Hand-over note: district hospital, serology laboratory

The laboratory does one or two ELISA plates a day by hand and loses a technician to it. They want a single-channel benchtop ELISA workstation, run from a PC, that pipettes, incubates, washes and reads one 96-well plate unattended. We expect to sell 120 a year.

- **Bench bay:** 720 mm wide, 500 mm deep, 800 mm high, plugs and hoses not counted. Staff load from the front and the right, so both sides stay open.
- **Handling:** two people carry it, 35 kg at most. It must not tip when someone leans on the front edge with 250 N.
- **Samples:** at least 40 tubes of 13 x 75 mm and 40 microtubes of 10.8 mm, plus one deep-well dilution plate, 27 mm high.
- **Tips:** one standard tray of 96 for 300 µl and one for 800 µl. Fitting a tip takes up to 35 N; a full one weighs 2 g. Doses run from 10 to 800 µl in one draw.
- **Used tips:** all 192 go into a removable container that can be autoclaved.
- **Plates:** ANSI/SLAS, 127.76 x 85.48 x 14.35 mm, wells at 9 mm pitch.
- **Incubation:** 37 °C in rooms of 18 to 28 °C.
- **Washing:** either of two buffers, from bottles beside the machine. Wells must be emptied to the floor, though plates vary in height.
- **Reading:** 405, 450, 492 and 630 nm, with room for one more wavelength.
- **Supply and safety:** 230 V, 240 W at most, IEC 61010-1.
- **Environment:** serum and buffer get spilled, and it is wiped with disinfectant daily.
- **Cost:** parts and labour below €6,000.

On our side: we build instruments in small batches from sheet metal and machined parts. There is money for a few small, simple moulds only, and our deburring tumbler is too small for large covers.

# The design

**What the bay and the bench work ask**

Working forces are small. The largest is the 35 N that seats a tip; a full tip weighs 2 g. The hard parts are reach over a deck that is open on two sides, four plate stations within 500 mm of depth, and wet work beside mains and optics.

Mass decides the base. At 642 x 433 x 6.35 mm, an aluminium plate weighs 4.8 kg and a steel one 13.9 kg. Steel would lift the estimated 30 kg to 39 kg.

**Choices at the limits of the bay**

| Question | Chosen | Alternative | Why it loses |
|---|---|---|---|
| Carrying the gantry | two beams cantilevered from a tower at the left | portal with legs at the right | legs close the loading side |
| Plate stations | one line across the back | the same line front to back | 366.5 travel + 146.6 carrier = 513 mm, over 500 |
| Emptying wells | needles float down to the floor | fixed depth | standing 0.5 mm high leaves 37.4 mm² x 0.5 = 19 µl |
| Reading | eight diodes, a column at a time | one scanning diode | needs another driven axis |
| Removing tips | slot in the tip stand | ejector sleeve on the head | more moving parts, against the cost aim |

**Is the open arm stiff enough?**

Each beam is 9.53 x 42 mm, so I = 58,800 mm⁴. With the bridge at the far end, 474 mm from the lap bolts, and all 20.6 N of bridge and head on one beam, it sags 20.6 x 474³ / (3 x 69,000 x 58,800) = 0.18 mm.

The tip stand is next to the tower, so the 35 N acts near the root. The bridge spans 377 mm, and the Y rail stands on the 25 mm wide strip right of the head's lane. At mid-span, 35 N bends that strip by 35 x 377³ / (48 x 69,000 x 1,800) = 0.31 mm, without the rail's help. Both movements are vertical and hardly shift the nozzle sideways. Flexing of the tower is not included and still has to be worked out.

**What each axis needs and gets**

| Axis and travel | Needs | Drive gives | Guide |
|---|---|---|---|
| X, 413.5 mm | 6 N plus friction: 2.1 kg (estimate) at 3 m/s² | 55 N: 0.28 of 0.45 N m over 5.09 mm | two 12 mm rails |
| Y, 300 mm | 3 N plus friction: 0.9 kg (estimate) | 33 N: 0.17 of 0.28 N m | one 12 mm rail |
| Z, 142 mm | 35 N | 52 N: 0.156 of 0.23 N m x 1.5 / 4.5 mm | two acetal bushes |
| Plunger, 30 mm | seal friction, to be measured | 55 N: 1 mm lead, 25% efficient | yoke along the head plate |
| Carrier, 366.5 mm | brush and flap drag, to be measured | 35 N: 0.18 of 0.28 N m | stainless 12 mm rail |
| Washer lift, 25.5 mm | about 2 N of weight | 35 N: 2 mm lead, 35% efficient | acetal guide |
| Filter wheel | under 0.001 N m | 0.04 N m | motor bearings |

The nozzle is 21.5 mm beside the Y rail, so fitting a tip rolls its block with 35 x 0.0215 = 0.75 N m, which is light duty for this size.

All seven motors are bought steppers with home sensors and no encoders. That saves money, but a lost step shows only at the next homing. Until then serum can go into the wrong well, and a patient can get a wrong result. The controller's program, which isn't in the model yet, must therefore home all seven once a plate is loaded, the head's four again at every tip change, the carrier after each wash and reading, and the filter wheel after each reading. It must also check plunger and washer as they pass their sensors on every return, before their end stops can hide a loss; if steps are missing, it has to void all wells served since the last good homing.

A hand on the open deck can be struck by the head, or pierced by a tip or needle wet with serum: Z pushes with up to 69 N at a stall, and only the stop button ends that. During a run a clear cover must close the working space, with a switch that cuts the motors when it is opened for loading; its shape, its cost and its share of the 5 kg left have to be worked out.

**Fitting, filling and stripping a tip**

The Z axis is a hollow 14 mm shaft with a rack cut into it, and the air line runs through its bore. Raised, it stands well above the head, which the 800 mm bay allows. A long tip then ends at 242 mm above the bench. The tallest thing under it, the deep-well plate on the incubator roof, reaches 201 mm.

A 6 mm plunger displaces 28.3 µl per mm, so 800 µl takes 28.3 of its 30 mm. A 1.8° step on the 1 mm screw is 0.14 µl.

To strip a tip, the nozzle lowers it through a 12 mm hole, moves into a 6.8 mm slot and rises. The tip's 8.2 mm rim stays behind, and the tip falls into a tub in the drawer below.

**Washing to the floor of the well**

Eight suction and eight filling needles hang in one block on two pins in upright slots. The suction needles meet the well floors after 13 mm, and the block floats from there. After 6.1 of its 7 mm of float, the arm lands on the carrier's rim, or on the plate's top where that rim is cut away for the fingers, so the motor cannot press a needle into a well unless its floor is more than about 0.9 mm higher.

The filling needles end 12 mm higher and stay 1.15 mm above the plate. The carrier can therefore draw the suction needles 2.85 mm each way, from wall to wall.

**A warm room that the plate drives through**

Two heated aluminium plates enclose the microplate with gaps of 2.7 mm below it and 1.4 mm above. Each weighs 0.20 kg and has a 24 W foil. From 18 to 37 °C it takes 0.20 x 900 x 19 / 24 = 143 s, before losses and the microplate itself.

The carrier is phenolic laminate; aluminium would lead heat to the rail. It pushes a flap open on its way in, and a brush closes round rail and belt.

**Light through the wells**

Lamp and six-place filter wheel stand in the tower. A fibre bundle brings light under eight wells, and the carrier steps through twelve columns. Flap, brush and a foam baffle shield the diodes from room light; what still leaks in has to be measured.

**Keeping liquid, mains and moving leads apart**

An aluminium wall, sealed at its foot, separates the tower's electronics from the wet side. A gutter with drains runs to the left of the pumps and valves and in front of them, and a 5 mm collar guards the washer post's hole. The stop button cuts motors, pumps and heaters.

The X ribbon rolls in a loop of 18 mm radius on a shelf over the rear beam. It moves half as far as the bridge, and its nose stays inside the 645 mm frame. Both wash hoses arch over the plate belt.

**Pieces for 120 machines a year**

| Pieces | Material | Process and what it asks |
|---|---|---|
| Base, uprights, beams, bridge | aluminium 6061 | routed from plate; rounded inside corners |
| Deck, tower wall | aluminium 5052, 3.04 mm | laser-cut, folded, powder coated |
| Tower shell, front, back | steel, 1.52 mm | as above, but the back stays flat; too large to tumble, so edges are brushed |
| Hoods, tip stand | steel, 1.52 mm | folded small enough to tumble |
| Head plate, saddle, gear block | aluminium 6061 | milled; two dowels align gear block and head plate |
| Z shaft | aluminium 6061 tube | ground, rack cut, anodised |
| Nozzle, plunger, lay shaft | stainless 303 | turned; lay shaft hobbed |
| Z gears | brass | turned, hobbed |
| Plate carrier | phenolic laminate | routed |
| Syringe body, manifold | acrylic | milled, cross-drilled |
| Bushes, studs, runners | acetal | turned or routed |
| Racks; tube holders, inserts | ABS; PP | moulded, 0.6° draft |
| Waste tub | PP | vacuum-formed, 4° draft |
| Head cover, flap, mouth frame | PA12 | powder printed, painted |

Cost settles the plastics. If a mould costs €10,000, it adds €83 to each of a year's 120 head covers, but only €10 to each of 960 racks. So racks are moulded and covers are printed.

Rails, belts, motors, pumps, valves, supply, lamp and filters are bought.

**Building and servicing it**

Base, tower and beams come first, then the bridge. Washer, incubator floor and reader are built on the deck, which slides in from the open right side and is lowered. The head is assembled separately and set on its saddle. Covers, hoods and drawer follow.

For service, four plugs in the tower wall free the deck, base, reader and incubator-lid wiring; the carrier's home sensor and the fibre bundle are unplugged separately. The tub lifts out of the drawer.

**Check against the brief**

The model below doesn't have the cover with its switch; it cannot be released before both are in.

| Target | Verdict |
|---|---|
| 720 x 500 x 800 mm | met without the cover: about 648 x 454 x 682 over screws, inlet and raised air line |
| Front and right open | met without the cover, which must open on both sides: 225 mm clear between deck and frame |
| 35 kg | 30 kg estimated without the cover; to be weighed. Grips for two people aren't in the model yet |
| 250 N on the front edge | about 370 N by estimate without the cover: 294 N x 132 / 105 mm; to be tested. That is with the drawer shut: leaning on it 150 mm out tips the machine at 294 x 132 / 255 = 152 N, so the front feet must move forward |
| 40 tubes, 40 microtubes, dilution plate | met: 48, 48 and one |
| Two tip trays | met: two openings in the tip stand, 65 mm above the deck; the long tips hang 63 mm |
| 35 N to fit a tip | met: 52 N, less a tenth in the gears and about 5 N in the bushes, leaves 42 N |
| 10 to 800 µl | range met: 848 µl stroke; accuracy to be tested, as about 0.6 ml of air lies between plunger and tip |
| 192 used tips, autoclavable | 2.5 litre PP tub; to be tested, as tips heap under the opening |
| ANSI/SLAS plates | met: 1 mm play, sprung into one corner |
| 37 °C | to be tested; small gaps remain at the mouth |
| Two buffers | met: selector valve and two couplings |
| Wells emptied to the floor | to be tested: the block weighs only 0.3 N, and stiff hoses could hold it up |
| Four wavelengths and one spare | met: two spare; there is no reference channel, so lamp drift after the air blank counts as error; it has to be measured, and a second blank after the plate would reveal it |
| 230 V, 240 W | to be tested: at its full 24 V x 8.8 A = 211 W the supply must be 88% efficient |
| IEC 61010-1, spills, disinfectant | not met until the cover is in; then to be tested. Alcohol can craze the acrylic window and manifold, so the laboratory must be asked which disinfectant it uses |
| One plate unattended, run from a PC | not shown: USB and RS232 sockets are in, the software isn't; a whole assay has to be run |
| €6,000 | not costed: parts, labour and cover have to be priced before release; served by open-loop steppers, the stripping slot, folded covers and few moulds |

design.py (build123d, millimetres) builds the pieces and their assembly, and ends with product, the parts list, where each made piece names the folder of its shop programs. Part 1 of 5:

FILE: design.py
"""Single-channel benchtop ELISA workstation: pipetting gantry, plate line, washer, incubator and reader."""

import math
from functools import cache

from build123d import *


# ---------------------------------------------------------------- stock
SKIN, THIN, GAUGE, SLAB, PLATE, THICK, HEAVY, BAR = 1.52, 0.91, 3.04, 4.76, 6.35, 7.94, 9.53, 12.7
PCB = 1.6
GAP = 0.3  # between neighbouring covers
EDGE_BREAK = 0.2  # of the cut edges of covers that a hand meets

# ---------------------------------------------------------------- housing: x from the left wall, y from the drawer front, z from the bench
WIDTH, DEPTH = 645, 450
FOOT_H, SKIRTING_Z = 14, 13
BASE_Z = FOOT_H + PLATE
DECK_Z, LIP_Z, STRIP_X = 122, 104, 608
UNDER_DECK = DECK_Z - GAUGE
FACE_Y = 12
TOWER_X, TOWER_Z, TOWER_R, WALL_X = 159, 420, 25, 150
BAY_DEPTH, BAY_Y, BAY_Z, BAY_SLOPE = 4, (39.5, 416), 297, 15  # the wall's top is set back for the bridge's overtravel; degrees
UPRIGHT_X, UPRIGHT_Z = (SKIN, WALL_X - GAUGE), 392
FASCIA_Z, FASCIA_KNEE_Z = 403, 258
LAMPS = [(79 + 30 * k, 302) for k in (-1, 0, 1)]
STOP_AT = (70, 70)
SUPPORT_X, SUPPORT_Z = (45, 95), (412, 412 + PLATE)  # the plate under the stop button
BACK_Y = DEPTH - SKIN
DECK_BACK = BACK_Y - 0.9  # the deck and the feet of its hoods end clear of the back panel, wherever the lip's fold falls
CORNER_X, CORNER_TOP = (WIDTH - SKIN - 38.1, WIDTH - SKIN), 116
STRIP_HOLES, LIP_HOLES, END_HOLES_Z = [(614, 39), (614, 97)], [(164, 112), (634, 112)], (50, 85)
POSTS = [(163, 75), (632, 82), (163, 250), (481, 268), (300, 415), (632, 425)]
FEET = [(x, y) for x in (45, 600) for y in (105, 410)]  # the front pair stands behind the supply's front screws
SEAL_T, SEAL_GAP = 2, 1.4  # the foam strip that keeps spills out of the tower, free and squeezed
GUTTER, GUTTER_W, GUTTER_DEPTH = [(329, 436), (329, 254), (630, 254)], 8, 2
DRAINS = [*GUTTER, (329, 345), (430, 254), (530, 254)]
INLET_SLOTS = [(62 + 12 * k, z) for k in range(16) for z in (65, 115)]  # in the left wall, away from the mains terminals

# ---------------------------------------------------------------- waste drawer
DRAWER_X, DRAWER_Z, DRAWER_Y = (176, 456), (13, 101), FACE_Y
WINDOW_X, WINDOW_Z = (261, 373), (40, 78)
TRAY_X, TRAY_Z, TRAY_END = (186, 446), (26, 94), 240
TUB_X, TUB_Y, TUB_Z = (TRAY_X[0] + 5, TRAY_X[1] - 5), (30, TRAY_END - 5), (TRAY_Z[0] + THIN, 89.5)
TUB_WALL, TUB_RIM, TUB_R, TUB_DRAFT = 1.7, 7, 16, 4
MAGNETS, MAGNET_SUNK = [(DRAWER_X[0] + 4.5, 57), (DRAWER_X[1] - 4.5, 57)], 0.5  # about 10 N for the two
PILLAR_L = 55  # between a runner and the like runner that holds the tray down

# ---------------------------------------------------------------- frame
SKIRT_Y, SKIRT_Z, SKIRT_R = 15.5, (347, 392), 16
ROOT_X, ROOT_Z = 209, 313  # the sloped root runs from the tower to ROOT_X
BEAM_X, BEAM_Z, BEAM_STEP_X, BEAM_STEP = (66, 640), (348, 390), 616, 5.5
FRONT_BEAM_Y = (SKIRT_Y + SKIN, SKIRT_Y + SKIN + HEAVY)
FRONT_UPRIGHT_Y = (FRONT_BEAM_Y[1], FRONT_BEAM_Y[1] + HEAVY)
REAR_UPRIGHT_Y = (BACK_Y - HEAVY, BACK_Y)
REAR_BEAM_Y = (REAR_UPRIGHT_Y[0] - HEAVY, REAR_UPRIGHT_Y[0])
END_BAR_X, END_BAR_SCREW_X = (632.8, 632.8 + HEAVY), 636.7
END_BAR_RELIEF, END_BAR_LAND = 4, 10.5  # it is thinned between its ends for the bridge's overtravel
LAP_BOLTS, LAP_DOWELS = [(x, z) for x in (78, 132) for z in (327, 378)], [(105, 327), (105, 378)]

# ---------------------------------------------------------------- guides and belts: MGN12H rails, GT2 belts
RAIL_W, RAIL_H, RAIL_PITCH = 12, 8, 25
BLOCK_L, BLOCK_W, BLOCK_H, BLOCK_HOLES = 45.4, 27, 13, 20
BITE = 3  # of a screw in a rail block or a NEMA 11 motor, whose threads are 3.5 deep
BUFFER_D, BUFFER_L = 10, 8  # end stops, struck along their axis: 80 N/mm each, with 2.5 or more to give
DOWEL_D, DOWEL_L, DOWEL_TIGHT, DOWEL_SLIP = 3, 12, 2.98, 3.01  # the small dowels and their reamed holes
FORK_W, FORK_SLOT, FORK_BEAM, FORK_HOLES = 13.4, 6, 10, 7  # slotted home sensors
VANE_LEAD = 1  # a vane cuts the beam so far before the stop
PULLEY_TEETH, BELT_PITCH, PULLEY_R, BELT_T, BELT_W = 16, 2, 4.84, 1, 6
IDLER_H = 9.6
CLAMP_T, CLAMP_OFF, CLAMP_EDGE, CLAMP_PITCH = 3.5, 5.6, 8.5, 8
BELT_Y = REAR_BEAM_Y[0] - IDLER_H / 2  # the plane of the X belt and of the plate belt
BELT_MOTOR_X, MOTOR_SPACER = 36, 30
BELT_MOTOR_Y = REAR_UPRIGHT_Y[0] - MOTOR_SPACER
NEMA17, NEMA14, NEMA11 = (42.3, 31, 3, 4.5), (35.2, 26, 3, 4.5), (28.2, 23, 2.5, 3.5)  # square, hole pitch, thread and its depth
PILOT_D, SHAFT_D, SHAFT_FLAT = 22, 5, 2  # the flat's distance from the axis

# ---------------------------------------------------------------- X axis
X_RANGE = (-47.5, 366)  # 5 beyond the first column of tips and the last rack
X_RAIL_X, X_RAIL_L, X_RAIL_Z, X_BLOCK_X, X_IDLER_X = 157.5, 475, 376.5, 240, 625
BRIDGE_Y = (FRONT_BEAM_Y[1] + BLOCK_H, REAR_BEAM_Y[0] - BLOCK_H)
BRIDGE_Z = (351, 351 + HEAVY)
BRIDGE_X, LANE_X, LANE_END = (196.5, 268), (224, 243), 375
X_BELT_Z, X_CLAMP_X = BRIDGE_Z[0] + PULLEY_R, 235  # at the stop, the belt's tongue stays 6 or more from the idler
BRACKET_X = [(205, BRIDGE_X[1]), (210, BRIDGE_X[1])]  # front and rear
BRACKET_FEET, BRACKET_DOWELS = [(209, 220, 258), (258, 264.5)], [(214.5, 264.5), (214.5, 243)]
X_STOPS_X, X_BUFFERS_Y = (WALL_X - BAY_DEPTH, END_BAR_X[0] + END_BAR_RELIEF), [(100, 335), (60, 396)]  # the buffers' seats, left and right
X_BUFFER_Z, X_FORK_X, X_VANE_T = 355, 160, 1.5
DRIVER_X, DRIVER_Z, DRIVER_T, DRIVER_CLIP_X = (BRIDGE_X[0], 208), 427.5, 2.28, 218  # the arm that takes the ribbon's upper run along
CORES, RIBBON_Y, RIBBON_X, RIBBON_ROOF_Z = 8, 435, 201, 426  # three flat cables of 1 mm pitch lie on one another; their lanes on shelf and bridge
SHELF_X, SHELF_Z, SHELF_CLIP_X = (203, WIDTH), SKIRT_Z[1] + 1.6 + SKIN, 248  # the ribbon's lower run lies still on it, clear of the skirt's edge
LOOP_R, LOOP_ROOM = 18, 8  # the ribbon's loop, and the room from its nose to the frame's end with the bridge at the right stop
LOOP_X = WIDTH - LOOP_ROOM - LOOP_R - X_RANGE[1] / 2  # it rolls half as far as the bridge, and lies so far toward the tower that it never leaves the frame
CLIP_BASE, CLIP_SLOT = 3, 3.5

# ---------------------------------------------------------------- Y axis
Y_RANGE = (0, 300)  # 5 beyond the tip stand's slot and the plate's last row
Y_RAIL_Y, Y_RAIL_L, Y_RAIL_X, Y_BLOCK_Y = 48.5, 355, 254.5, 77.2
Y_BELT_X, Y_IDLER_Y, Y_MOTOR_Y, Y_CLAMP_Y = 217.5, 54.5, 394.5, 74  # at the stops, the belt's lug stays 3.5 or more from idler and pulley
Y_BELT_Z = BRIDGE_Z[1] + IDLER_H / 2
SADDLE_Z = (BRIDGE_Z[1] + BLOCK_H, BRIDGE_Z[1] + BLOCK_H + PLATE)
SADDLE_X = (Y_BELT_X - PULLEY_R, BRIDGE_X[1])
Y_BUFFERS_X, Y_FORK_Y, SADDLE_CLIP_Y, SADDLE_EAR_T = (261.5, X_BLOCK_X), 388, 89, 5

# ---------------------------------------------------------------- head
NOZZLE_X, NOZZLE_Y, NOZZLE_Z = 233, 61, 303
COVER_W, COVER_Y, COVER_Z, COVER_R, COVER_WALL = 47, (44, 128), (391.5, 531), 19, 2
GUARD_W, GUARD_Y, GUARD_Z = 35, (NOZZLE_Y - 9.7, NOZZLE_Y + 9.7), (341, 344)  # the plate round the nozzle, under the frame
TUBE_AT, SPOUT_D, SPOUT_TOP = (NOZZLE_X - 9.5, 80), 6, 539  # the air line leaves the cover by a spout beside the collar
TUBE_D, TUBE_BORE = 1.6, 0.8
Z_RANGE = (-140, 2)  # it travels at 0, clear of the upper stop
Z_SHAFT_D, Z_SHAFT_BORE, Z_SHAFT_Z = 14, 8.29, (347, 666)
BUSH_D, COLLAR_D, COLLAR_TOP = 17, 19, 537
BUSH_BORE, LOWER_BUSH_Z = Z_SHAFT_D + 0.15, (377, 392)
NOZZLE_THREAD = 12
MODULE, LAY_TEETH, WHEEL_TEETH, PINION_TEETH = 0.5, 18, 36, 24
RACK_X = NOZZLE_X + Z_SHAFT_D / 2 - MODULE
LAY_X, LAY_Z = RACK_X + MODULE * LAY_TEETH / 2, 399
Z_MOTOR_X, Z_MOTOR_Z = LAY_X - 9, LAY_Z + 12  # 15 between the centres
RACK_GAPS = range(-4, 93)
KEY_X, KEY_Z, KEY_W, KEY_RUN, KEY_DEPTH, KEY_FLANGE = 222, 398, 3.9, 6, 1.7, 3  # the key in the shaft's groove: its seat, its width, its straight length, how far it enters
HEAD_X, HEAD_PLATE_Y, HEAD_TOP = (213, 253), (83, 83 + PLATE), 521
GEAR_BLOCK_Y, GEAR_BLOCK_TOP, GEAR_FLOOR_Y, GEAR_Y = 49, 420, 71, (77, 82)
BEARING_Y, BEARING_W, BEARING_FLANGE, LAY_FACE = (51, 66), 5, 1, 9
GUIDE_Z, GUIDE_SCREW_Z = (508, HEAD_TOP), 514.6
GEAR_DOWELS, GUIDE_DOWELS = [(216.3, 391.5), (247, 383.5)], [(NOZZLE_X + u, GUIDE_SCREW_Z) for u in (-14, 14)]
HEAD_BOARD, HEAD_BOARD_AT, HEAD_BOARD_HOLES = (39, 44), (NOZZLE_X, 476), [(0, -17.5), (0, 17.5)]

# ---------------------------------------------------------------- syringe: 6 mm plunger, 848 microlitres
PLUNGER_D, PLUNGER_RANGE = 6, (0, 30)
BARREL_X, BARREL_W, SYRINGE_Y, SYRINGE_MOTOR_X = 218.2, 12, 104, 239.8
PUMP_Z, GLAND_T, GLAND_L = (431, 470), 3, 21
MOUNT_X, MOUNT_BACK, MOUNT_Z, MOUNT_SCREW_Z = (225.7, 253.9), 118, (463, 472), 468.3  # the motor's own bracket
YOKE_Z = (475.5, 475.5 + PLATE)
PORTS_Z = (436.3, 445)
LEAD_SCREW_L = 48

# ---------------------------------------------------------------- plate line
PLATE_L, PLATE_W, PLATE_H, WELL_PITCH = 127.76, 85.48, 14.35, 9  # ANSI/SLAS 1 to 4
LINE_Y, LOAD_X, CARRIER_RANGE = 324.5, 520, (-366.5, 0)
ROWS_Y = [LINE_Y + WELL_PITCH * (k - 3.5) for k in range(8)]
LINE_RAIL_X, LINE_RAIL_L, LINE_RAIL_Y, LINE_BLOCK_X, LINE_IDLER_X = 170, 425, 400, 565, 604
CARRIER_Z = (DECK_Z + BLOCK_H, DECK_Z + BLOCK_H + THICK)
CARRIER_X, CARRIER_Y = ((middle - size / 2 - 6.2, middle + size / 2 + 12.6) for middle, size in ((LOAD_X, PLATE_L), (LINE_Y, PLATE_W)))
RIM_Z, NEST_Z, NEST_PLAY, NEST_LEAD_IN = CARRIER_Z[0] + 15.88, CARRIER_Z[0] + 1.5, 1, 1.5
LEDGE_W, LEDGE_SHORT, TAIL_X = 3.2, 12, 405  # the flap's finger rides on a ledge along the carrier's front, which runs on as a tail
SPRING_T, SPRING_W, SPRING_SEAT, SPRING_HOLE, SPRING_RAMP = 0.3, 7, 11, 8.4, 12  # from the nest's floor and the plate's edge; degrees
STOP_BLOCK_X, LINE_BUFFER_Z, LINE_FORK = 597, 139, (159, 417)
TUNNEL_X, TUNNEL_Y, TUNNEL_Z = 80, (CARRIER_Y[0] - 2, CARRIER_Y[1] + 2), (CARRIER_Z[0] - 2, RIM_Z + 2)  # where the carrier enters the tower
LINE_BELT_Z = CARRIER_Z[0] + PULLEY_R
HOOD_BACK, HOOD_FOOT_Y = 438.5, 444.5
HOOD_X, HOOD_Y, HOOD_Z, HOOD_BEVEL = (244, 403), 268, 174, 7
READER_HOOD_X, READER_HOOD_Y, READER_HOOD_Z = (WALL_X + GAP, HOOD_X[0] - GAP), 262, 191
RAIL_COVER_X, RAIL_COVER_Y, RAIL_COVER_Z = (486, 617), 385, 151
DEEP_WELL_AT, DEEP_WELL_H = (318, LINE_Y - 2), 27
HEATER_AT, HEATER_SIZE, HEATER_HOLES = (DEEP_WELL_AT[0], LINE_Y + 3), (148, 107), [(u, v) for u in (-68.5, 68.5) for v in (-30, 30)]
FLOOR_SPACER, LID_SPACER, LINER_T = 7, 15.5, 4  # the warm room: two like heated plates, foam walls in front and behind, the flap, and the carrier's left rim
FLOOR_Z, LID_Z = DECK_Z + FLOOR_SPACER + SLAB, HOOD_Z - SKIN - LID_SPACER - SLAB
READ_X, PORTAL_W, PORTAL_Z, PORTAL_LEGS = 205, 15.88, (153, 168), [(264.5, 271.5), (429.5, 436.5)]
INSERT_TOP, INSERT_END = 133, 41  # fibre block and trough lie under the carrier
READER_BOARD, READER_BOARD_HOLES = (56, 100), [(0, -44), (0, 44)]
SHORT_SPACER, MASK_T, LIGHT_SEAL_T, LID_LEADS_AT = 4, 3, 8, (410, 165)
MOUTH_X, MOUTH_Y = (HEATER_AT[0] + HEATER_SIZE[0] / 2 + GAP, HOOD_X[1] - SKIN - GAP), (CARRIER_Y[0] - 1, CARRIER_Y[1] + 1)  # the frame in the hood's mouth, and its window
SILL_Z, BRUSH_Z, BRUSH_END, MOUTH_EAR = CARRIER_Z[0] - 1, 151.5, 429.5, 3.5
FLAP_AXIS, FLAP_Y, FLAP_L, FLAP_T = (395.5, 155.3), (MOUTH_Y[0] - 1.3, MOUTH_Y[1] + 1.3), 22.5, 3
FINGER_REACH, FINGER_R, FINGER_W, FLAP_RANGE = 15, 1.5, 2, (-90, 7.5)

# ---------------------------------------------------------------- washer
SHOULDER_L = 35  # of the guide pin
WASH_X, WASH_RANGE = 432, (HEAVY - SHOULDER_L, 0)
MANIFOLD_W, MANIFOLD_L, MANIFOLD_Z = 14, 84, (167, 187)
SUCTION, DISPENSE = (WASH_X - 2, 182, 153), (WASH_X + 2, 171.5, 165)  # x, height of the gallery, height of the needles' tips; the short needles stay above the plate while the long ones cross the well floors
NEEDLE_D, NEEDLE_WALL, NEEDLE_SLANT = 1.2, 0.2, 10  # degrees: a suction needle that stands on the well's floor stays open
FLOAT, COMB_PIN_D, COMB_PIN_L = 7, 4, 5  # the comb hangs by two pins in slots of the arm
COMB_PINS = [(LINE_Y + WELL_PITCH * k, (SUCTION[1] + DISPENSE[1]) / 2) for k in (-3, 3)]
WASH_POST, WASH_POST_D = (428, 438), 9.5
WASH_GUIDE_Z, WASH_FOOT_Z, WASH_MOTOR, WASH_STOP = 78, 85, (454, 432), (368, 426)
WASH_YOKE_Z = (WASH_GUIDE_Z - HEAVY, WASH_GUIDE_Z)
WASH_GUIDE_Y, ARM_DOWELS_Z = (417.5, 446.5), (161.5, 183.5)
POST_COLLAR_D, POST_COLLAR_H = 18, 5
HOSE_AT, HOSE_TAIL = (477, 438), 3.2  # tails for 4 x 2.4 hose
HOSE_ARCH_Z = 176  # the wash hoses cross the plate belt so high that they clear it with the comb in the trough
TROUGH_FLOOR_Z, DRAIN_OUTLET_AT = DECK_Z + 5, (346, 50)

# ---------------------------------------------------------------- lamp unit, supply and boards
WHEEL_AT, WHEEL_D, FILTER_R, FILTER_D, WHEEL_Y = (50, 60), 62, 22, 12.5, 345
FILTER_T, GREY_T, GREY_GLASSES = 3, 1, {450: 0.5, 492: 0.9, 630: 1.5}  # by wavelength, the density that brings its signal down to that of 405 nm
CHEEKS_Y, CHEEK_TOP = (328, 354), 84
SUPPLY_AT, INLET_AT, USB_AT, SERIAL_AT, FAN_AT = (78, 155), (110, 70), (40, 88), (42, 52), (77, 245)
PUMPS, VALVES, EARTH_AT = [(520, 330), (585, 330)], [(560, 400), (484, 392)], (125, 395)  # feed and vacuum pump; buffer and dispense valve
INTAKE_AT = (603, 404)  # the vacuum pump's filter, behind the end panel
WALL_SOCKETS, SOCKET_D = {"deck": (272, 100), "base": (378, 100), "reader": (392, 177), "lid": (416, 177)}, 16  # what lies right of the tower wall is plugged in here
HOME_GROMMET, FIBRE_GROMMET, DECK_GROMMETS, GROMMET_D = (X_STOPS_X[0], 50, 338), (WALL_X, 281, 64), [HEATER_AT, HOSE_AT], 12
WALL_GROMMETS = [HOME_GROMMET, FIBRE_GROMMET]
COUPLINGS, LEVEL_AT = [(505, 70), (533, 70), (533, 98), (561, 98)], (561, 70)  # two buffers, waste, vacuum
CONTROLLER, CONTROLLER_AT = (200, 140), (UPRIGHT_X[1] + GAUGE - 10, 155, 220)
CONTROLLER_HOLES = [(u, v) for u in (-95, 0, 95) for v in (-65, 0, 65) if u or v]
AXES = ["carrier", "x", "y", "z", "plunger", "washer", "filter"]
PLUGS = {  # on the controller, from its middle
    **{f"{axis} motor": (22 * (k - 3), 55) for k, axis in enumerate(AXES)},
    "head": (-86, 43), **{name: (-86, 21 - 19 * k) for k, name in enumerate(["reader", "serial", "usb", "levels"])},
    **{name: (86, 40 - 16 * k) for k, name in enumerate(["lamps", "x home", "y home", "carrier home", "washer home", "filter home"])},
    "supply": (-76, -55), "stop": (-57, -55),
    **{name: (13.4 * k - 41, -55) for k, name in enumerate(["fan", "lamp", "heater", "lid heater", "feed pump", "vacuum pump", "valve", "dispense valve", "thermistor", "lid thermistor"])},
}
HEAD_PLUGS = {"pressure": (-14.5, -14), "controller": (-15, 8), "z motor": (15, -15.3), "plunger motor": (15, -4.2), "z home": (15, 5.9), "plunger home": (15, 15)}  # to both sides of the Z shaft
READER_PLUG = (-21, -36)

# ---------------------------------------------------------------- deck furniture
STAND_X, STAND_Y, STAND_Z = (177.5, 302.7), (46, 258), 187
STAND_MID, TIP_TRAYS_Y, STAND_TABS_Y = sum(STAND_X) / 2, (120, 208), (80, 224)
KEYHOLE_X, KEYHOLE_Y, STAND_FOOT_Y = (237.5, 252.5), 66, 100
LANE_PITCH, FIRST_LANE = 25, 306.2
LANES_X = [FIRST_LANE + LANE_PITCH * (k + 0.5) for k in range(12)]
RACKS_X = LANES_X[4:]
RACK_Y, RACK_L, RACK_H, RACK_STEP, RACK_WALL = 154.5, 205, 33, 19, 1.4
STUDS = [(FIRST_LANE + LANE_PITCH * k, 62 + 62 * j) for k in range(13) for j in range(4)]
STUDS += [(x, RACK_Y + RACK_L / 2 + 3.2) for x in LANES_X]  # a rack is pushed home against one
STUD_TAIL, STUD_NECK, STUD_HEAD = 3, 4, 6
HOLDER_L, HOLDER_W, HOLDER_H, TUBE_PITCH, DRAFT = 96, 15.2, 66, 15.7, 0.6
GATE_WELL_D, GATE_WELL_DEPTH = 5, 0.6  # under racks and holders

# ---------------------------------------------------------------- features
RIGHT, LEFT, BACK, FORE, UP, DOWN = (Vector(v) for v in [(1, 0, 0), (-1, 0, 0), (0, 1, 0), (0, -1, 0), (0, 0, 1), (0, 0, -1)])
CUT = Mode.SUBTRACT
PITCH = {2: 0.4, 2.5: 0.45, 3: 0.5, 4: 0.7, 5: 0.8, 6: 1, 8: 1.25, 10: 1.5, 12: 1.75}
CLEARANCE = {2: 2.4, 2.5: 2.9, 3: 3.4, 4: 4.5, 5: 5.5}
HEADS = {"ISO4762": {2.5: (4.5, 2.5), 3: (5.5, 3), 4: (7, 4), 5: (8.5, 5)}, "ISO7380": {3: (5.7, 1.65), 4: (7.6, 2.2)}, "ISO10642": {3: (6.72, 1.86), 4: (8.96, 2.48)}}
SOCKET = {2.5: 2, 3: 2.5, 4: 3, 5: 4}
POINT = 0.3  # a 118 degree drill's point, per mm of diameter
TABLE = {"holes": [], "threads": [], "blank": None}  # the hole table of the piece in hand


def plan(z):
    """Sketch plane in x and y."""
    return Plane.XY.offset(z)


def front(y):
    """Sketch plane in x and z; it extrudes toward the front."""
    return Plane.XZ.offset(-y)


def side(x):
    """Sketch plane in y and z; it extrudes to the right."""
    return Plane.YZ.offset(x)


def spot(at, way=UP, across=None):
    """A place with its z along way."""
    return Location(Plane(origin=at, z_dir=way, x_dir=across or (BACK if abs(way.X) > 0.5 else RIGHT)))


def about(middle, size):
    return middle - size / 2, middle + size / 2


def square(u, v, pitch):
    return [(a, b) for a in about(u, pitch) for b in about(v, pitch)]


def outline(points):
    """A face through (u, v) or (u, v, corner radius)."""
    face = Face(Wire.make_polygon([p[:2] for p in points]))
    for u, v, radius in (p for p in points if len(p) > 2 and p[2]):
        face = face.fillet_2d(radius, [face.vertices().sort_by_distance((u, v, 0))[0]])
    return face


def rect(us, vs, radius=0):
    return [(us[0], vs[0], radius), (us[1], vs[0], radius), (us[1], vs[1], radius), (us[0], vs[1], radius)]


def pad(plane, points, depth, mode=Mode.ADD, taper=0):
    extrude(plane * outline(points), depth, dir=plane.z_dir, taper=taper, mode=mode)


def slot(plane, start, end, width, depth):
    run = Vector(end) - Vector(start)
    with BuildSketch(plane) as sketch:
        with Locations((Vector(start) + Vector(end)) / 2):
            SlotCenterToCenter(run.length, width, rotation=math.degrees(math.atan2(run.Y, run.X)))
    extrude(sketch.sketch, depth, dir=plane.z_dir, mode=CUT)


def block(xs, ys, zs, mode=Mode.ADD):
    with Locations((min(xs), min(ys), min(zs))):
        Box(abs(xs[1] - xs[0]), abs(ys[1] - ys[0]), abs(zs[1] - zs[0]), align=Align.MIN, mode=mode)


def boss(points, way, d, length, mode=Mode.ADD):
    with Locations(*[spot(p, way) for p in points]):
        Cylinder(d / 2, length, align=(Align.CENTER, Align.CENTER, Align.MIN), mode=mode)


def hexagon(z, flats, height, mode=Mode.ADD):
    pad(plan(z), [(flats / math.sqrt(3) * math.cos(k * math.pi / 3), flats / math.sqrt(3) * math.sin(k * math.pi / 3)) for k in range(6)], height, mode)


def turned(profile):
    """Revolves (diameter, z) or (diameter, z, corner radius) about z."""
    revolve(Plane.XZ * outline([(p[0] / 2, *p[1:]) for p in profile]), Axis.Z)


def fold(plane, path, t, depth):
    """Bent sheet: path is one face of it, the metal lies to its left; a third number is the inner radius, else t."""
    points = [Vector(p[:2]) for p in path]
    runs = [(b - a).normalized() for a, b in zip(points, points[1:])]
    lefts = [Vector(-r.Y, r.X) * t for r in runs]
    near, far = [path[0]], [tuple(points[0] + lefts[0])[:2]]
    for k in range(1, len(points) - 1):
        radius, outer = path[k][2] if len(path[k]) > 2 else t, runs[k - 1].cross(runs[k]).Z > 0
        near.append((*path[k][:2], radius + t * outer))
        far.append((*tuple(points[k] + (lefts[k - 1] + lefts[k]) / (1 + runs[k - 1].dot(runs[k])))[:2], radius + t * (not outer)))
    pad(plane, near + [path[-1], tuple(points[-1] + lefts[-1])[:2]] + far[::-1], depth)


def hem(plane, t, leg, length):
    """An open hem on a wall that ends at the plane's origin: it turns over toward the plane's x, and is centred on the plane."""
    with BuildSketch(plane) as sketch:
        with Locations((2 * t, 0)):
            Circle(2 * t)
            Circle(t, mode=CUT)
        split(bisect_by=Plane.ZX)
        with Locations((3.5 * t, -leg / 2)):
            Rectangle(t, leg)
    extrude(sketch.sketch, length / 2, dir=plane.z_dir, both=True)


def break_edges(builder, t):
    """Chamfers the cut edges on both faces of a sheet of that thickness; the blank stays square."""
    TABLE["blank"], faces = builder.part, {}
    for face in builder.faces():
        for edge in face.edges():
            faces.setdefault(edge, []).append(face)
    square_cut = lambda edge, pair: len(pair) == 2 and abs(pair[0].normal_at(edge @ 0.5).dot(pair[1].normal_at(edge @ 0.5))) < 0.1
    chamfer([edge for edge, pair in faces.items() if square_cut(edge, pair) and abs(edge.length - t) > 0.01], EDGE_BREAK)


def teeth(count, z, width, backlash=0.05):
    """An involute spur gear of 20 degrees, with a tooth on x."""
    pitch_r = MODULE * count / 2
    base_r, root_r, tip_r = pitch_r * math.cos(math.radians(20)), pitch_r - 1.25 * MODULE, pitch_r + MODULE
    involute = lambda r: math.tan(a := math.acos(min(base_r / r, 1))) - a
    half = lambda r: (math.pi * MODULE / 2 - backlash) / (2 * pitch_r) + involute(pitch_r) - involute(r)
    flank = [root_r, max(base_r, root_r + 0.2), pitch_r, pitch_r + MODULE / 2, tip_r]
    tooth = [(r, -half(r)) for r in flank] + [(r, half(r)) for r in flank[::-1]]
    pad(plan(z), [(r * math.cos(a + 2 * math.pi * k / count), r * math.sin(a + 2 * math.pi * k / count)) for k in range(count) for r, a in tooth], width)


def thread(at, way, d, length, pitch=None, male=True):
    TABLE["threads"].append(dict(male=male, d=d, pitch=pitch or PITCH[d], start=Vector(at), end=Vector(at) + way * length))


def holes(points, way, d, depth, through=False, tap=False, pitch=None, sink=0, ream=False, flat=False):
    """Drilled holes, entered in the hole table. depth: of the full diameter or thread; sink: the diameter of a 90 degree mouth."""
    TABLE["blank"] = TABLE["blank"] or BuildPart._get_context().part
    pitch = (pitch or PITCH[d]) if tap else 0
    core, run_out = round(d - pitch, 2), 0 if through else 2 * pitch
    wall = [(sink / 2, 0), (d / 2, (sink - d) / 2)] if sink else [(d / 2, 0)]
    wall += [(d / 2, depth)] + [(core / 2, depth), (core / 2, depth + run_out)] * bool(run_out)
    cutter = Solid.revolve(Plane.XZ * outline([(0, 0), *wall, (0, depth + run_out + (0 if through or flat else POINT * core))]), 360, Axis.Z)
    add([spot(p, way) * cutter for p in points], mode=CUT)
    for p in points:
        TABLE["holes"].append(dict(at=Vector(p), way=way, d=d, core=core, depth=depth, run_out=run_out, pitch=pitch, through=through, sink=sink, ream=ream, flat=flat))
        if tap:
            thread(p, way, d, depth, pitch, male=False)


def clear(*sets, skip=0, depth=None):
    """Clearance holes for these screws, from skip under their heads."""
    for s in sets:
        holes([p + s.way * skip for p in s.points], s.way, CLEARANCE[s.size], depth or s.grip - skip, through=True, sink=HEADS[s.kind][s.size][0] if s.kind == "ISO10642" and not skip else 0)


def dowel_holes(points, way, d, depth=None):
    """Reamed for small dowels: blind for half their length, or through a wall of that depth."""
    holes(points, way, d, depth or DOWEL_L / 2 + 1, through=bool(depth), ream=True)


def counterbore(screws, thickness):
    """Sinks the heads of these screws in a wall of that thickness."""
    depth = thickness - screws.grip
    holes([p - screws.way * depth for p in screws.points], screws.way, HEADS[screws.kind][screws.size][0] + 0.7, depth, flat=True)
    clear(screws)


def tapped(*sets, through=None):
    """Threads for these screws: blind, or through a wall of that thickness."""
    for s in sets:
        holes([p + s.way * s.grip for p in s.points], s.way, s.size, through or round(s.length - s.grip + 2 * PITCH[s.size], 1), through=bool(through), tap=True)


def finished(builder, datum=(0, 0, 0)):
    """The piece about its datum, with its hole table and its shape before drilling."""
    datum = Vector(datum)
    with BuildPart() as own:
        add(Pos(-datum) * builder.part)
    part = own.part
    part.datum, part.blank = datum, Pos(-datum) * (TABLE["blank"] or builder.part)
    part.holes = [dict(h, at=h["at"] - datum) for h in TABLE["holes"]]
    part.threads = [{"male": t["male"], "d": t["d"], "pitch": t["pitch"], "from": tuple(t["start"] - datum), "to": tuple(t["end"] - datum)} for t in TABLE["threads"]]
    TABLE.update(holes=[], threads=[], blank=None)
    return part


def zeroed(builder):
    """A piece that is dimensioned from the machine's layout gets its own origin at its lower left front corner."""
    return finished(builder, [round(v, 2) for v in builder.part.bounding_box().min])


def seat(part):
    return Location(part.datum) * part


class Screws:
    """A pattern of like screws: standard, the way they point, the seats of their heads, and the thickness that they clamp."""

    stock = {}

    def __init__(self, standard, way, points, grip):
        self.kind, size = standard.split(" M")
        self.size, self.length = (float(v) for v in size.split("x"))
        self.way, self.points, self.grip = way, [Vector(p) for p in points], grip
        places = Screws.stock.setdefault(standard, [])
        self.copies = [f"{Screws.name(standard)}-{len(places) + k + 1}" for k in range(len(points))]
        places += [spot(p, -way) for p in self.points]

    @staticmethod
    def name(standard):
        kind, size = standard.split()
        return {"ISO4762": "Cap", "ISO7380": "Button", "ISO10642": "Countersunk", "ISO4026": "Set"}[kind] + " screw " + size


def rail_holes(length):
    """Distances of a rail's holes from its end."""
    count = (length - 10) // RAIL_PITCH + 1
    return [(length - (count - 1) * RAIL_PITCH) / 2 + RAIL_PITCH * k for k in range(count)]


def rail_screws(length):
    """Every second hole takes a screw, and both end holes."""
    return sorted({*rail_holes(length)[::2], rail_holes(length)[-1]})


def mid(span):
    return (span[0] + span[1]) / 2


# ---------------------------------------------------------------- fastenings
# Screws in metal on the moving axes, and all set screws, go in with medium thread-locker; those in plastics go in dry.
RAIL_WEB, SUNK = 3.5, 3.5
SENSOR_L, SENSOR_W, SENSOR_H, SENSOR_EYE = 14, 8, 6, 4.3
LUG_T = 0.8  # of an earth lug, and of a toothed washer
UPRIGHTS_Y = (mid(FRONT_UPRIGHT_Y), mid(REAR_UPRIGHT_Y))
CORNERS_Y = (FACE_Y + SKIN, BACK_Y - BAR)
FOOT_SCREWS = Screws("ISO4762 M5x12", UP, [(x, y, FOOT_H - 6) for x, y in FEET], 6)
UPRIGHT_SCREWS = [Screws("ISO4762 M5x20", UP, [(x, y, FOOT_H) for x in (15, 75, 135)], PLATE) for y in UPRIGHTS_Y]
POST_SCREWS = Screws("ISO4762 M4x16", UP, [(x, y, FOOT_H) for x, y in POSTS], PLATE)
CORNER_SCREWS = [Screws("ISO4762 M4x16", UP, [(x, y + BAR / 2, FOOT_H) for x in (614, 634)], PLATE) for y in CORNERS_Y]
CHEEK_SCREWS = [Screws("ISO4762 M4x16", UP, [(WHEEL_AT[0] + u, y + THICK / 2, FOOT_H) for u in (-10, 26)], PLATE) for y in CHEEKS_Y]
SUPPLY_SCREWS = Screws("ISO4762 M4x10", UP, [(x, y, FOOT_H - LUG_T) for x in about(SUPPLY_AT[0], 50) for y in about(SUPPLY_AT[1], 150)], PLATE + LUG_T)  # 3 into the supply at most
PUMP_SCREWS = Screws("ISO4762 M3x8", DOWN, [(x + u, y + v, BASE_Z + 3) for x, y in PUMPS for u, v in ((-21, -20), (21, 20))], 3)
VALVE_SCREWS = Screws("ISO4762 M3x8", DOWN, [(x, y, BASE_Z + 3) for middle, y in VALVES for x in about(middle, 36)], 3)
INTAKE_SCREWS = Screws("ISO4762 M3x8", DOWN, [(INTAKE_AT[0], y, BASE_Z + 3) for y in about(INTAKE_AT[1], 36)], 3)
EARTH_SCREW = Screws("ISO4762 M4x8", DOWN, [(*EARTH_AT, BASE_Z + 2 * LUG_T)], 2 * LUG_T)
EARTH_STUDS = [((72, DEPTH, 92), FORE, SKIN), ((0, 395, 60), RIGHT, SKIN), ((WALL_X, 412, 62), LEFT, GAUGE)]  # in back panel, tower shell and tower wall
SUPPORT_SCREWS = Screws("ISO10642 M4x16", DOWN, [(STOP_AT[0] + u, UPRIGHTS_Y[0], SUPPORT_Z[1]) for u in (-17, 0, 17)], PLATE)
RUNNERS_X, RUNNER_Y, RUNNER_HOLES = (TRAY_X[0] - 0.7, TRAY_X[1] + 0.7), 130, (-80, 0, 80)
PILLARS = [(x + u, RUNNER_Y + v) for x, u in zip(RUNNERS_X, (-4, 4)) for v in RUNNER_HOLES]
HOLD_DOWN_Z = BASE_Z + 2 * BAR + PILLAR_L
RUNNER_SCREWS = Screws("ISO4762 M3x25", UP, [(x, y, FOOT_H) for x, y in PILLARS], PLATE + BAR)
HOLD_DOWN_SCREWS = Screws("ISO4762 M3x18", DOWN, [(x, y, HOLD_DOWN_Z) for x, y in PILLARS], BAR)
TUNNEL_FLANGE = 3
TUNNEL_SCREWS = Screws("ISO7380 M3x6", RIGHT, [(UPRIGHT_X[1] - TUNNEL_FLANGE, y, z) for y in about(mid(TUNNEL_Y), 84) for z in (TUNNEL_Z[0] - 6.5, TUNNEL_Z[1] + 6.5)], TUNNEL_FLANGE)
WALL_SCREWS = [Screws("ISO10642 M3x10", LEFT, [(WALL_X, y, z) for z in (60, 180, 285)], GAUGE) for y in UPRIGHTS_Y]
SHELL_SCREWS = [Screws("ISO7380 M3x8", RIGHT, [(0, y, z) for z in zs], SKIN) for y, zs in zip(UPRIGHTS_Y, ((81,), (81, 230, 380)))]
SILL_SCREWS = Screws("ISO7380 M3x8", UP, [(x, 21.5, FOOT_H - SKIN) for x in (45, 220, 400, 580)], SKIN)
STRIP_SCREWS = Screws("ISO7380 M3x12", BACK, [(x, FACE_Y - GAUGE, z) for x, z in STRIP_HOLES], GAUGE + SKIN)
LIP_SCREWS = [Screws("ISO10642 M3x10", BACK, [(x, FACE_Y - GAUGE, z)], GAUGE + SKIN) for x, z in LIP_HOLES]
END_SCREWS = [Screws("ISO7380 M3x8", LEFT, [(WIDTH, y + BAR / 2, z) for z in END_HOLES_Z], SKIN) for y in CORNERS_Y]
BACK_SCREWS = Screws("ISO7380 M3x8", FORE, [(x, DEPTH, z) for x in (11, 139) for z in (112, 205, 353)], SKIN)
BACK_FOOT_SCREWS = Screws("ISO7380 M3x8", FORE, [(x, DEPTH, mid((FOOT_H, BASE_Z))) for x in (220, 360, 500)], SKIN)
BACK_CORNER_SCREWS = Screws("ISO7380 M3x8", FORE, [(x, DEPTH, z) for x, z in STRIP_HOLES], SKIN)
FAN_SCREWS = Screws("ISO7380 M4x35", FORE, [(x, DEPTH, z) for x, z in square(*FAN_AT, 71.5)], SKIN + 25)
INLET_SCREWS = Screws("ISO7380 M3x8", FORE, [(x, DEPTH, INLET_AT[1]) for x in about(INLET_AT[0], 40)], SKIN)
PORT_SCREWS = Screws("ISO7380 M3x6", FORE, [(x, DEPTH, z) for u, z in (USB_AT, SERIAL_AT) for x in about(u, 25)], SKIN)
PANEL_STUDS = [(14, 380), (14, 110), (137, 285)]
STANDOFFS = [(CONTROLLER_AT[1] - u, CONTROLLER_AT[2] + v) for u, v in CONTROLLER_HOLES]
CONTROLLER_SCREWS = Screws("ISO4762 M3x6", RIGHT, [(CONTROLLER_AT[0] - PCB, y, z) for y, z in STANDOFFS], PCB)
DRAWER_SCREWS = Screws("ISO7380 M3x8", FORE, [(x, DRAWER_Y + THIN, z) for x in (210, 422) for z in (42, 80)], THIN)

LAP_SCREWS = [Screws("ISO4762 M5x16", way, [(x, y, z) for x, z in LAP_BOLTS], HEAVY) for way, y in ((FORE, FRONT_UPRIGHT_Y[1]), (BACK, REAR_BEAM_Y[0]))]
BEAM_FACES = ((FORE, FRONT_BEAM_Y[1]), (BACK, REAR_BEAM_Y[0]))  # the way into each beam, and its inner face
END_BAR_SCREWS = [Screws("ISO7380 M3x10", -way, [Vector(END_BAR_SCREW_X, y, z) + way * (HEAVY - BEAM_STEP) for z in (357, 381)], HEAVY - BEAM_STEP) for way, y in BEAM_FACES]
X_RAIL_SCREWS = [Screws("ISO4762 M3x10", way, [Vector(X_RAIL_X + s, y, X_RAIL_Z) - way * RAIL_WEB for s in rail_screws(X_RAIL_L)], RAIL_WEB) for way, y in BEAM_FACES]
X_BUFFERS = [[(x, y, X_BUFFER_Z) for y in ys] for x, ys in zip(X_STOPS_X, X_BUFFERS_Y)]
SKIRT_SCREWS = [Screws("ISO7380 M3x8", BACK, [(152, SKIRT_Y, z) for z in (325, 360)], SKIN), Screws("ISO7380 M3x8", FORE, [(x, REAR_BEAM_Y[1] + SKIN, 357) for x in (175, 380, 590)], SKIN)]
SHELF_SCREWS = Screws("ISO7380 M3x10", FORE, [(x, REAR_BEAM_Y[1] + 2 * SKIN, 384) for x in (400, 600)], 2 * SKIN)
RIBBON_SCREWS = Screws("ISO7380 M3x12", FORE, [(209, REAR_BEAM_Y[1] + 3 * SKIN, z) for z in (358, 384)], 3 * SKIN)
BELT_MOTOR_SCREWS = [Screws("ISO4762 M3x40", FORE, [(x, BACK_Y - SUNK, z) for x, z in square(BELT_MOTOR_X, height, NEMA17[1])], HEAVY - SUNK + MOTOR_SPACER) for height in (X_BELT_Z, LINE_BELT_Z)]
IDLER_SCREWS = [Screws(f"ISO4762 M3x{length}", BACK, [(x, BELT_Y - IDLER_H / 2, z)], IDLER_H) for x, z, length in ((X_IDLER_X, X_BELT_Z, 18), (LINE_IDLER_X, LINE_BELT_Z, 16))]
Y_IDLER_SCREW = Screws("ISO4762 M3x25", DOWN, [(Y_BELT_X, Y_IDLER_Y, BRIDGE_Z[1] + IDLER_H)], IDLER_H)
BRACKETS_Y = (BRIDGE_Y[0], BRIDGE_Y[1] - PLATE)
X_BLOCK_SCREWS = [Screws("ISO4762 M3x6", way, [Vector(x, y, z) - way * (BLOCK_H + PLATE - SUNK) for x, z in square(X_BLOCK_X, X_RAIL_Z, BLOCK_HOLES)], PLATE - SUNK) for way, y in BEAM_FACES]
DRIVER_SCREWS = Screws("ISO7380 M3x8", FORE, [(213.5, BRIDGE_Y[1] + DRIVER_T, z) for z in (374, 383)], DRIVER_T)
BRIDGE_SCREWS = [Screws("ISO4762 M3x16", UP, [(x, y + PLATE / 2, BRIDGE_Z[0]) for x in feet], HEAVY) for y, feet in zip(BRACKETS_Y, BRACKET_FEET)]

BRIDGE_DOWELS = [[(x, y + PLATE / 2, BRIDGE_Z[1]) for x in xs] for y, xs in zip(BRACKETS_Y, BRACKET_DOWELS)]
Y_MOTOR_SCREWS = Screws("ISO4762 M3x10", DOWN, [(x, y, BRIDGE_Z[1] - SUNK) for x, y in square(Y_BELT_X, Y_MOTOR_Y, NEMA17[1])], HEAVY - SUNK)
Y_RAIL_SCREWS = Screws("ISO4762 M3x10", DOWN, [(Y_RAIL_X, Y_RAIL_Y + s, BRIDGE_Z[1] + RAIL_WEB) for s in rail_screws(Y_RAIL_L)], RAIL_WEB)
Y_BUFFERS = [(x, y, mid(SADDLE_Z)) for x, y in zip(Y_BUFFERS_X, (BRACKETS_Y[0] + PLATE, BRACKETS_Y[1]))]
X_CLAMP_SCREWS = Screws("ISO4762 M3x10", UP, [(x, BELT_Y - CLAMP_OFF, BRIDGE_Z[0] - CLAMP_T) for x in about(X_CLAMP_X, CLAMP_PITCH)], CLAMP_T)
Y_CLAMP_SCREWS = Screws("ISO4762 M3x10", RIGHT, [(SADDLE_X[0] - CLAMP_T, y, Y_BELT_Z + CLAMP_OFF) for y in about(Y_CLAMP_Y, CLAMP_PITCH)], CLAMP_T)
SADDLE_SCREWS = Screws("ISO4762 M3x6", DOWN, [(x, y, SADDLE_Z[0] + 6 - BITE) for x, y in square(Y_RAIL_X, Y_BLOCK_Y, BLOCK_HOLES)], 6 - BITE)
GUARD_SCREWS = Screws("ISO4762 M3x8", UP, [(x, GUARD_Y[1] + 4, SADDLE_Z[0] - 3) for x in about(NOZZLE_X, 8.4)], 3)
# The ribbon's clips: on its bracket, the driver, the bridge, the saddle and the shelf
CLIPS = [spot((190, RIBBON_Y, RIBBON_ROOF_Z - SKIN), DOWN, LEFT), spot((DRIVER_CLIP_X, RIBBON_Y, DRIVER_Z + DRIVER_T)), spot((RIBBON_X, 300, BRIDGE_Z[1]), UP, FORE), spot((RIBBON_X, SADDLE_CLIP_Y, SADDLE_Z[1]), UP, FORE), spot((SHELF_CLIP_X, RIBBON_Y, SHELF_Z))]
CLIP_SCREWS = [Screws(f"ISO10642 M3x{length}", -Plane(clip).z_dir, [(clip * Pos(0, 0, CLIP_BASE)).position], CLIP_BASE) for clip, length in zip(CLIPS, (5, 5, 8, 8, 5))]

UPSTAND_T, EAR_T = 7, 11
HEAD_SCREWS = Screws("ISO4762 M4x20", FORE, [(x, HEAD_PLATE_Y[1] + UPSTAND_T, 384.5) for x in (219, 234)], UPSTAND_T + PLATE)
GEAR_BLOCK_SCREWS = Screws("ISO4762 M3x16", BACK, [(218, HEAD_PLATE_Y[0] - EAR_T, z) for z in (406, 415)], EAR_T)
Z_MOTOR_SCREWS = Screws("ISO10642 M3x10", BACK, [(x, HEAD_PLATE_Y[0], z) for x, z in square(Z_MOTOR_X, Z_MOTOR_Z, NEMA14[1])], PLATE)
KEY_SCREWS = Screws("ISO4762 M3x8", RIGHT, [(KEY_X - KEY_FLANGE, 52.6, z) for z in (396, 404)], KEY_FLANGE)
GUIDE_SCREWS = Screws("ISO4762 M3x12", FORE, [(x, HEAD_PLATE_Y[1], GUIDE_SCREW_Z) for x in about(NOZZLE_X, 16)], PLATE)  # their heads stop the plunger
PUMP_BODY_SCREWS = Screws("ISO4762 M3x12", BACK, [(BARREL_X, HEAD_PLATE_Y[0], z) for z in (454, 461)], PLATE)
MOUNT_SCREWS = Screws("ISO10642 M3x12", BACK, [(x, HEAD_PLATE_Y[0], MOUNT_SCREW_Z) for x in about(SYRINGE_MOTOR_X, 14)], PLATE)
SYRINGE_MOTOR_SCREWS = Screws("ISO4762 M2.5x12", DOWN, [(x, y, MOUNT_Z[1]) for x, y in square(SYRINGE_MOTOR_X, SYRINGE_Y, NEMA11[1])], MOUNT_Z[1] - MOUNT_Z[0])
GLAND_SCREWS = Screws("ISO4762 M2.5x8", DOWN, [(BARREL_X, y, PUMP_Z[1] + GLAND_T) for y in about(SYRINGE_Y, 15)], GLAND_T)
HEAD_BOARD_SCREWS = Screws("ISO4762 M3x10", BACK, [(HEAD_BOARD_AT[0] + u, HEAD_PLATE_Y[0] - SHORT_SPACER - PCB, HEAD_BOARD_AT[1] + v) for u, v in HEAD_BOARD_HOLES], SHORT_SPACER + PCB)
COVER_SCREWS = [Screws("ISO10642 M3x8", way, [(NOZZLE_X - way.X * COVER_W / 2, mid(HEAD_PLATE_Y), z) for z in (476, 492)], COVER_W / 2 - (NOZZLE_X - HEAD_X[0])) for way in (RIGHT, LEFT)]

DECK_SCREWS = Screws("ISO10642 M4x12", DOWN, [(x, y, DECK_Z) for x, y in POSTS], GAUGE)
DECK_RAIL_X, DECK_RAIL_Y = (175, 600), 37
DECK_RAIL_SCREWS = Screws("ISO10642 M4x12", DOWN, [(x, DECK_RAIL_Y, DECK_Z) for x in (205, 388, 571)], GAUGE)
LINE_RAIL_SCREWS = Screws("ISO4762 M3x8", DOWN, [(LINE_RAIL_X + s, LINE_RAIL_Y, DECK_Z + RAIL_WEB) for s in rail_screws(LINE_RAIL_L)], RAIL_WEB)
LINE_BUFFERS = [(x, LINE_RAIL_Y, LINE_BUFFER_Z) for x in (WALL_X, STOP_BLOCK_X)]
STOP_BLOCK_SCREW = Screws("ISO4762 M5x12", UP, [(STOP_BLOCK_X + BAR / 2, LINE_RAIL_Y, UNDER_DECK)], GAUGE)
LINE_CLAMP_SCREWS = Screws("ISO4762 M3x8", DOWN, [(x, BELT_Y - CLAMP_OFF, CARRIER_Z[0] + 8 - CLAMP_T) for x in about(LINE_BLOCK_X, CLAMP_PITCH)], 8 - CLAMP_T)
SPRINGS = [spot((LOAD_X + PLATE_L / 2, LINE_Y, NEST_Z), UP, RIGHT), spot((LOAD_X, LINE_Y + PLATE_W / 2, NEST_Z), UP, BACK)]
SPRING_SCREWS = Screws("ISO7380 M3x6", DOWN, [(place * Pos(SPRING_HOLE, 0, SPRING_SEAT + SPRING_T)).position for place in SPRINGS], SPRING_T)
CARRIER_SCREWS = Screws("ISO4762 M3x8", DOWN, [(x, y, CARRIER_Z[0] + 8 - BITE) for x, y in square(LINE_BLOCK_X, LINE_RAIL_Y, BLOCK_HOLES)], 8 - BITE)
TENSIONER_SCREWS = Screws("ISO4762 M3x8", DOWN, [(x, 414, DECK_Z + GAUGE) for x in about(LINE_IDLER_X + 1, 10)], GAUGE)
HEATER_SCREWS = Screws("ISO10642 M3x16", DOWN, [(HEATER_AT[0] + u, HEATER_AT[1] + v, FLOOR_Z) for u, v in HEATER_HOLES], FLOOR_Z - DECK_Z)
LID_SCREWS = Screws("ISO10642 M3x25", UP, [(p.X, p.Y, LID_Z) for p in HEATER_SCREWS.points], HOOD_Z - LID_Z)  # through the roof into the plate nest
FIBRE_SCREWS, TROUGH_SCREWS = (Screws("ISO4762 M3x12", DOWN, [(x, y, INSERT_TOP - SUNK) for y in about(LINE_Y, 2 * INSERT_END)], INSERT_TOP - SUNK - DECK_Z) for x in (READ_X, WASH_X))
PORTAL_SCREWS = Screws("ISO4762 M3x10", UP, [(READ_X, mid(leg), UNDER_DECK) for leg in PORTAL_LEGS], GAUGE)
READER_BOARD_SCREWS = Screws("ISO4762 M3x10", DOWN, [(READ_X + u, LINE_Y + v, PORTAL_Z[1] + MASK_T + PCB) for u, v in READER_BOARD_HOLES], MASK_T + PCB)
HOOD_SCREWS, READER_HOOD_SCREWS, RAIL_COVER_SCREWS = (Screws("ISO7380 M3x6", DOWN, [(x, HOOD_FOOT_Y, DECK_Z + SKIN) for x in (xs[0] + 20, xs[1] - 20)], SKIN) for xs in (HOOD_X, READER_HOOD_X, RAIL_COVER_X))
MOUTH_SCREWS = Screws("ISO7380 M3x6", DOWN, [(HOOD_X[1] + 4.5, y, DECK_Z + MOUTH_EAR) for y in (HOOD_Y + 2, 433.5)], MOUTH_EAR)
STAND_SCREWS = Screws("ISO7380 M3x6", DOWN, [(x, STAND_FOOT_Y, DECK_Z + SKIN) for x in (STAND_X[0] + 10, STAND_X[1] - 10)], SKIN)
WASH_GUIDE_SCREWS = Screws("ISO10642 M4x12", DOWN, [(x, y, DECK_Z) for x, y in ((413, 424), (413, 440), WASH_STOP)], GAUGE)
WASH_MOTOR_SCREWS = Screws("ISO4762 M2.5x10", UP, [(x, y, WASH_GUIDE_Z) for x, y in square(*WASH_MOTOR, NEMA11[1])], WASH_FOOT_Z - WASH_GUIDE_Z)
ARM_X = (WASH_X - MANIFOLD_W / 2 - SLAB, WASH_X - MANIFOLD_W / 2)
ARM_SCREWS = Screws("ISO4762 M4x12", RIGHT, [(ARM_X[0], WASH_POST[1], z) for z in (168.5, 176.5)], SLAB)
WASH_YOKE_SCREW = Screws("ISO4762 M4x16", RIGHT, [(ARM_X[1] - 8.5, WASH_POST[1], mid(WASH_YOKE_Z))], 8.5)
FILTER_MOTOR_SCREWS = Screws("ISO4762 M2.5x8", FORE, [(x, CHEEKS_Y[0] + 8 - BITE, z) for x, z in square(*WHEEL_AT, NEMA11[1])], 8 - BITE)

# Home sensors: the foot of each one's screws, the way up from its seat, the way that it looks
SENSORS = {  # reflective: the edge of a hole passes across the eye
    "z": ((NOZZLE_X, 79, GUIDE_Z[0]), DOWN, FORE),
    "filter": ((WHEEL_AT[0], CHEEKS_Y[0] + THICK / 2, CHEEK_TOP), UP, BACK),
}
FORKS = {  # slotted: a vane cuts the beam, and stays in it up to the stop
    "x": ((X_FORK_X, FRONT_BEAM_Y[1], BRIDGE_Z[0] + X_VANE_T / 2), BACK, RIGHT),
    "y": ((NOZZLE_X, Y_FORK_Y, BRIDGE_Z[1]), UP, FORE),
    "plunger": ((SYRINGE_MOTOR_X, MOUNT_BACK, MOUNT_SCREW_Z), BACK, UP),  # at the empty end of the stroke
    "carrier": ((*LINE_FORK, DECK_Z), UP, RIGHT),
    "washer": ((WASH_POST[0], WASH_GUIDE_Y[0], 91), FORE, DOWN),
}
SENSOR_SCREWS = {axis: Screws("ISO4762 M3x10", -up, [Vector(at) + up * SENSOR_H], SENSOR_H) for axis, (at, up, look) in SENSORS.items()}
SENSOR_SCREWS |= {axis: Screws("ISO7380 M3x12" if axis == "washer" else "ISO7380 M3x10", -up, [Vector(at) + up * SENSOR_H + up.cross(look) * v for v in about(0, FORK_HOLES)], SENSOR_H) for axis, (at, up, look) in FORKS.items()}
LINE_VANE = (LINE_FORK[0] + FORK_BEAM - VANE_LEAD + 2 - CARRIER_RANGE[0], LINE_FORK[1], DECK_Z + 1.5)  # the lower end of a 4 mm pin
WASH_VANE = (WASH_POST[0], WASH_GUIDE_Y[0] - SENSOR_H / 2, FORKS["washer"][0][2] - FORK_BEAM + VANE_LEAD)  # the upper end of a small dowel

# Hubs: origin, axis and the way of the set screw
HUB_D, HUB_Z = 13, -7.4
PULLEYS = [spot((BELT_MOTOR_X, BELT_Y, X_BELT_Z), BACK, UP), spot((Y_BELT_X, Y_MOTOR_Y, Y_BELT_Z), UP), spot((BELT_MOTOR_X, BELT_Y, LINE_BELT_Z), BACK, UP)]
MESH = Vector(Z_MOTOR_X - LAY_X, 0, Z_MOTOR_Z - LAY_Z).normalized()
WHEEL_PLACE = spot((LAY_X, GEAR_Y[1], LAY_Z), FORE, RIGHT)
PINION_PLACE = spot((Z_MOTOR_X, GEAR_Y[0], Z_MOTOR_Z), BACK, -MESH) * Rot(0, 0, (180 + MESH.get_angle(LEFT) * WHEEL_TEETH) / PINION_TEETH)
FILTER_PLACE = spot((WHEEL_AT[0], WHEEL_Y + 5, WHEEL_AT[1]), FORE)
GEAR_W, GEAR_SCREW_Z = GEAR_Y[1] - GEAR_Y[0], 7.5
LAMP_PLACE = spot((WHEEL_AT[0] + FILTER_R, CHEEKS_Y[1] + THICK, WHEEL_AT[1]), BACK, UP)
LAMP_HOUSE_L, LAMP_SCREW_Z, LAMP_STACK = 44, 39, (3, 5, 7, 32)  # heat filter, condenser, sleeve and lamp holder begin here
FIBRE_PLACE = spot((WHEEL_AT[0] + FILTER_R, CHEEKS_Y[0], WHEEL_AT[1]), FORE, UP)
FERRULE_D, FERRULE_Z, FERRULE_SCREW_Z = 8, (-6, 22), 7


def set_screw(place, z, length, radius=SHAFT_FLAT):
    """A radial M3 set screw on the place's x, bearing on the shaft's flat."""
    return Screws(f"ISO4026 M3x{length}", -Plane(place).x_dir, [(place * Pos(radius + length, 0, z)).position], 0)


PULLEY_SCREWS = [set_screw(place, HUB_Z, 4) for place in PULLEYS]
WHEEL_SCREW, PINION_SCREW = set_screw(WHEEL_PLACE, GEAR_SCREW_Z, 4), set_screw(PINION_PLACE, GEAR_SCREW_Z, 3)
FILTER_SCREW, LAMP_SCREW = set_screw(FILTER_PLACE, 8.2, 4), set_screw(LAMP_PLACE, LAMP_SCREW_Z, 4, 15.9 / 2)
FERRULE_SCREW = set_screw(FIBRE_PLACE, FERRULE_SCREW_Z, 4, FERRULE_D / 2)


# ================================================================ base and tower
@cache
def make_base_plate():
    with BuildPart() as part:
        pad(plan(FOOT_H), rect((SKIN, WIDTH - SKIN), (15.2, BACK_Y), 2), PLATE)
        for start, end in zip(GUTTER, GUTTER[1:]):
            slot(plan(BASE_Z - GUTTER_DEPTH), start, end, GUTTER_W, GUTTER_DEPTH)
        holes([(x, y, BASE_Z - GUTTER_DEPTH) for x, y in DRAINS], DOWN, 6, PLATE - GUTTER_DEPTH, through=True)
        clear(*UPRIGHT_SCREWS, POST_SCREWS, *CORNER_SCREWS, *CHEEK_SCREWS)
        clear(RUNNER_SCREWS, depth=PLATE)
        clear(SUPPLY_SCREWS, skip=LUG_T)
        tapped(FOOT_SCREWS, PUMP_SCREWS, VALVE_SCREWS, INTAKE_SCREWS, EARTH_SCREW, SILL_SCREWS, through=PLATE)
        tapped(BACK_FOOT_SCREWS)
    return zeroed(part)
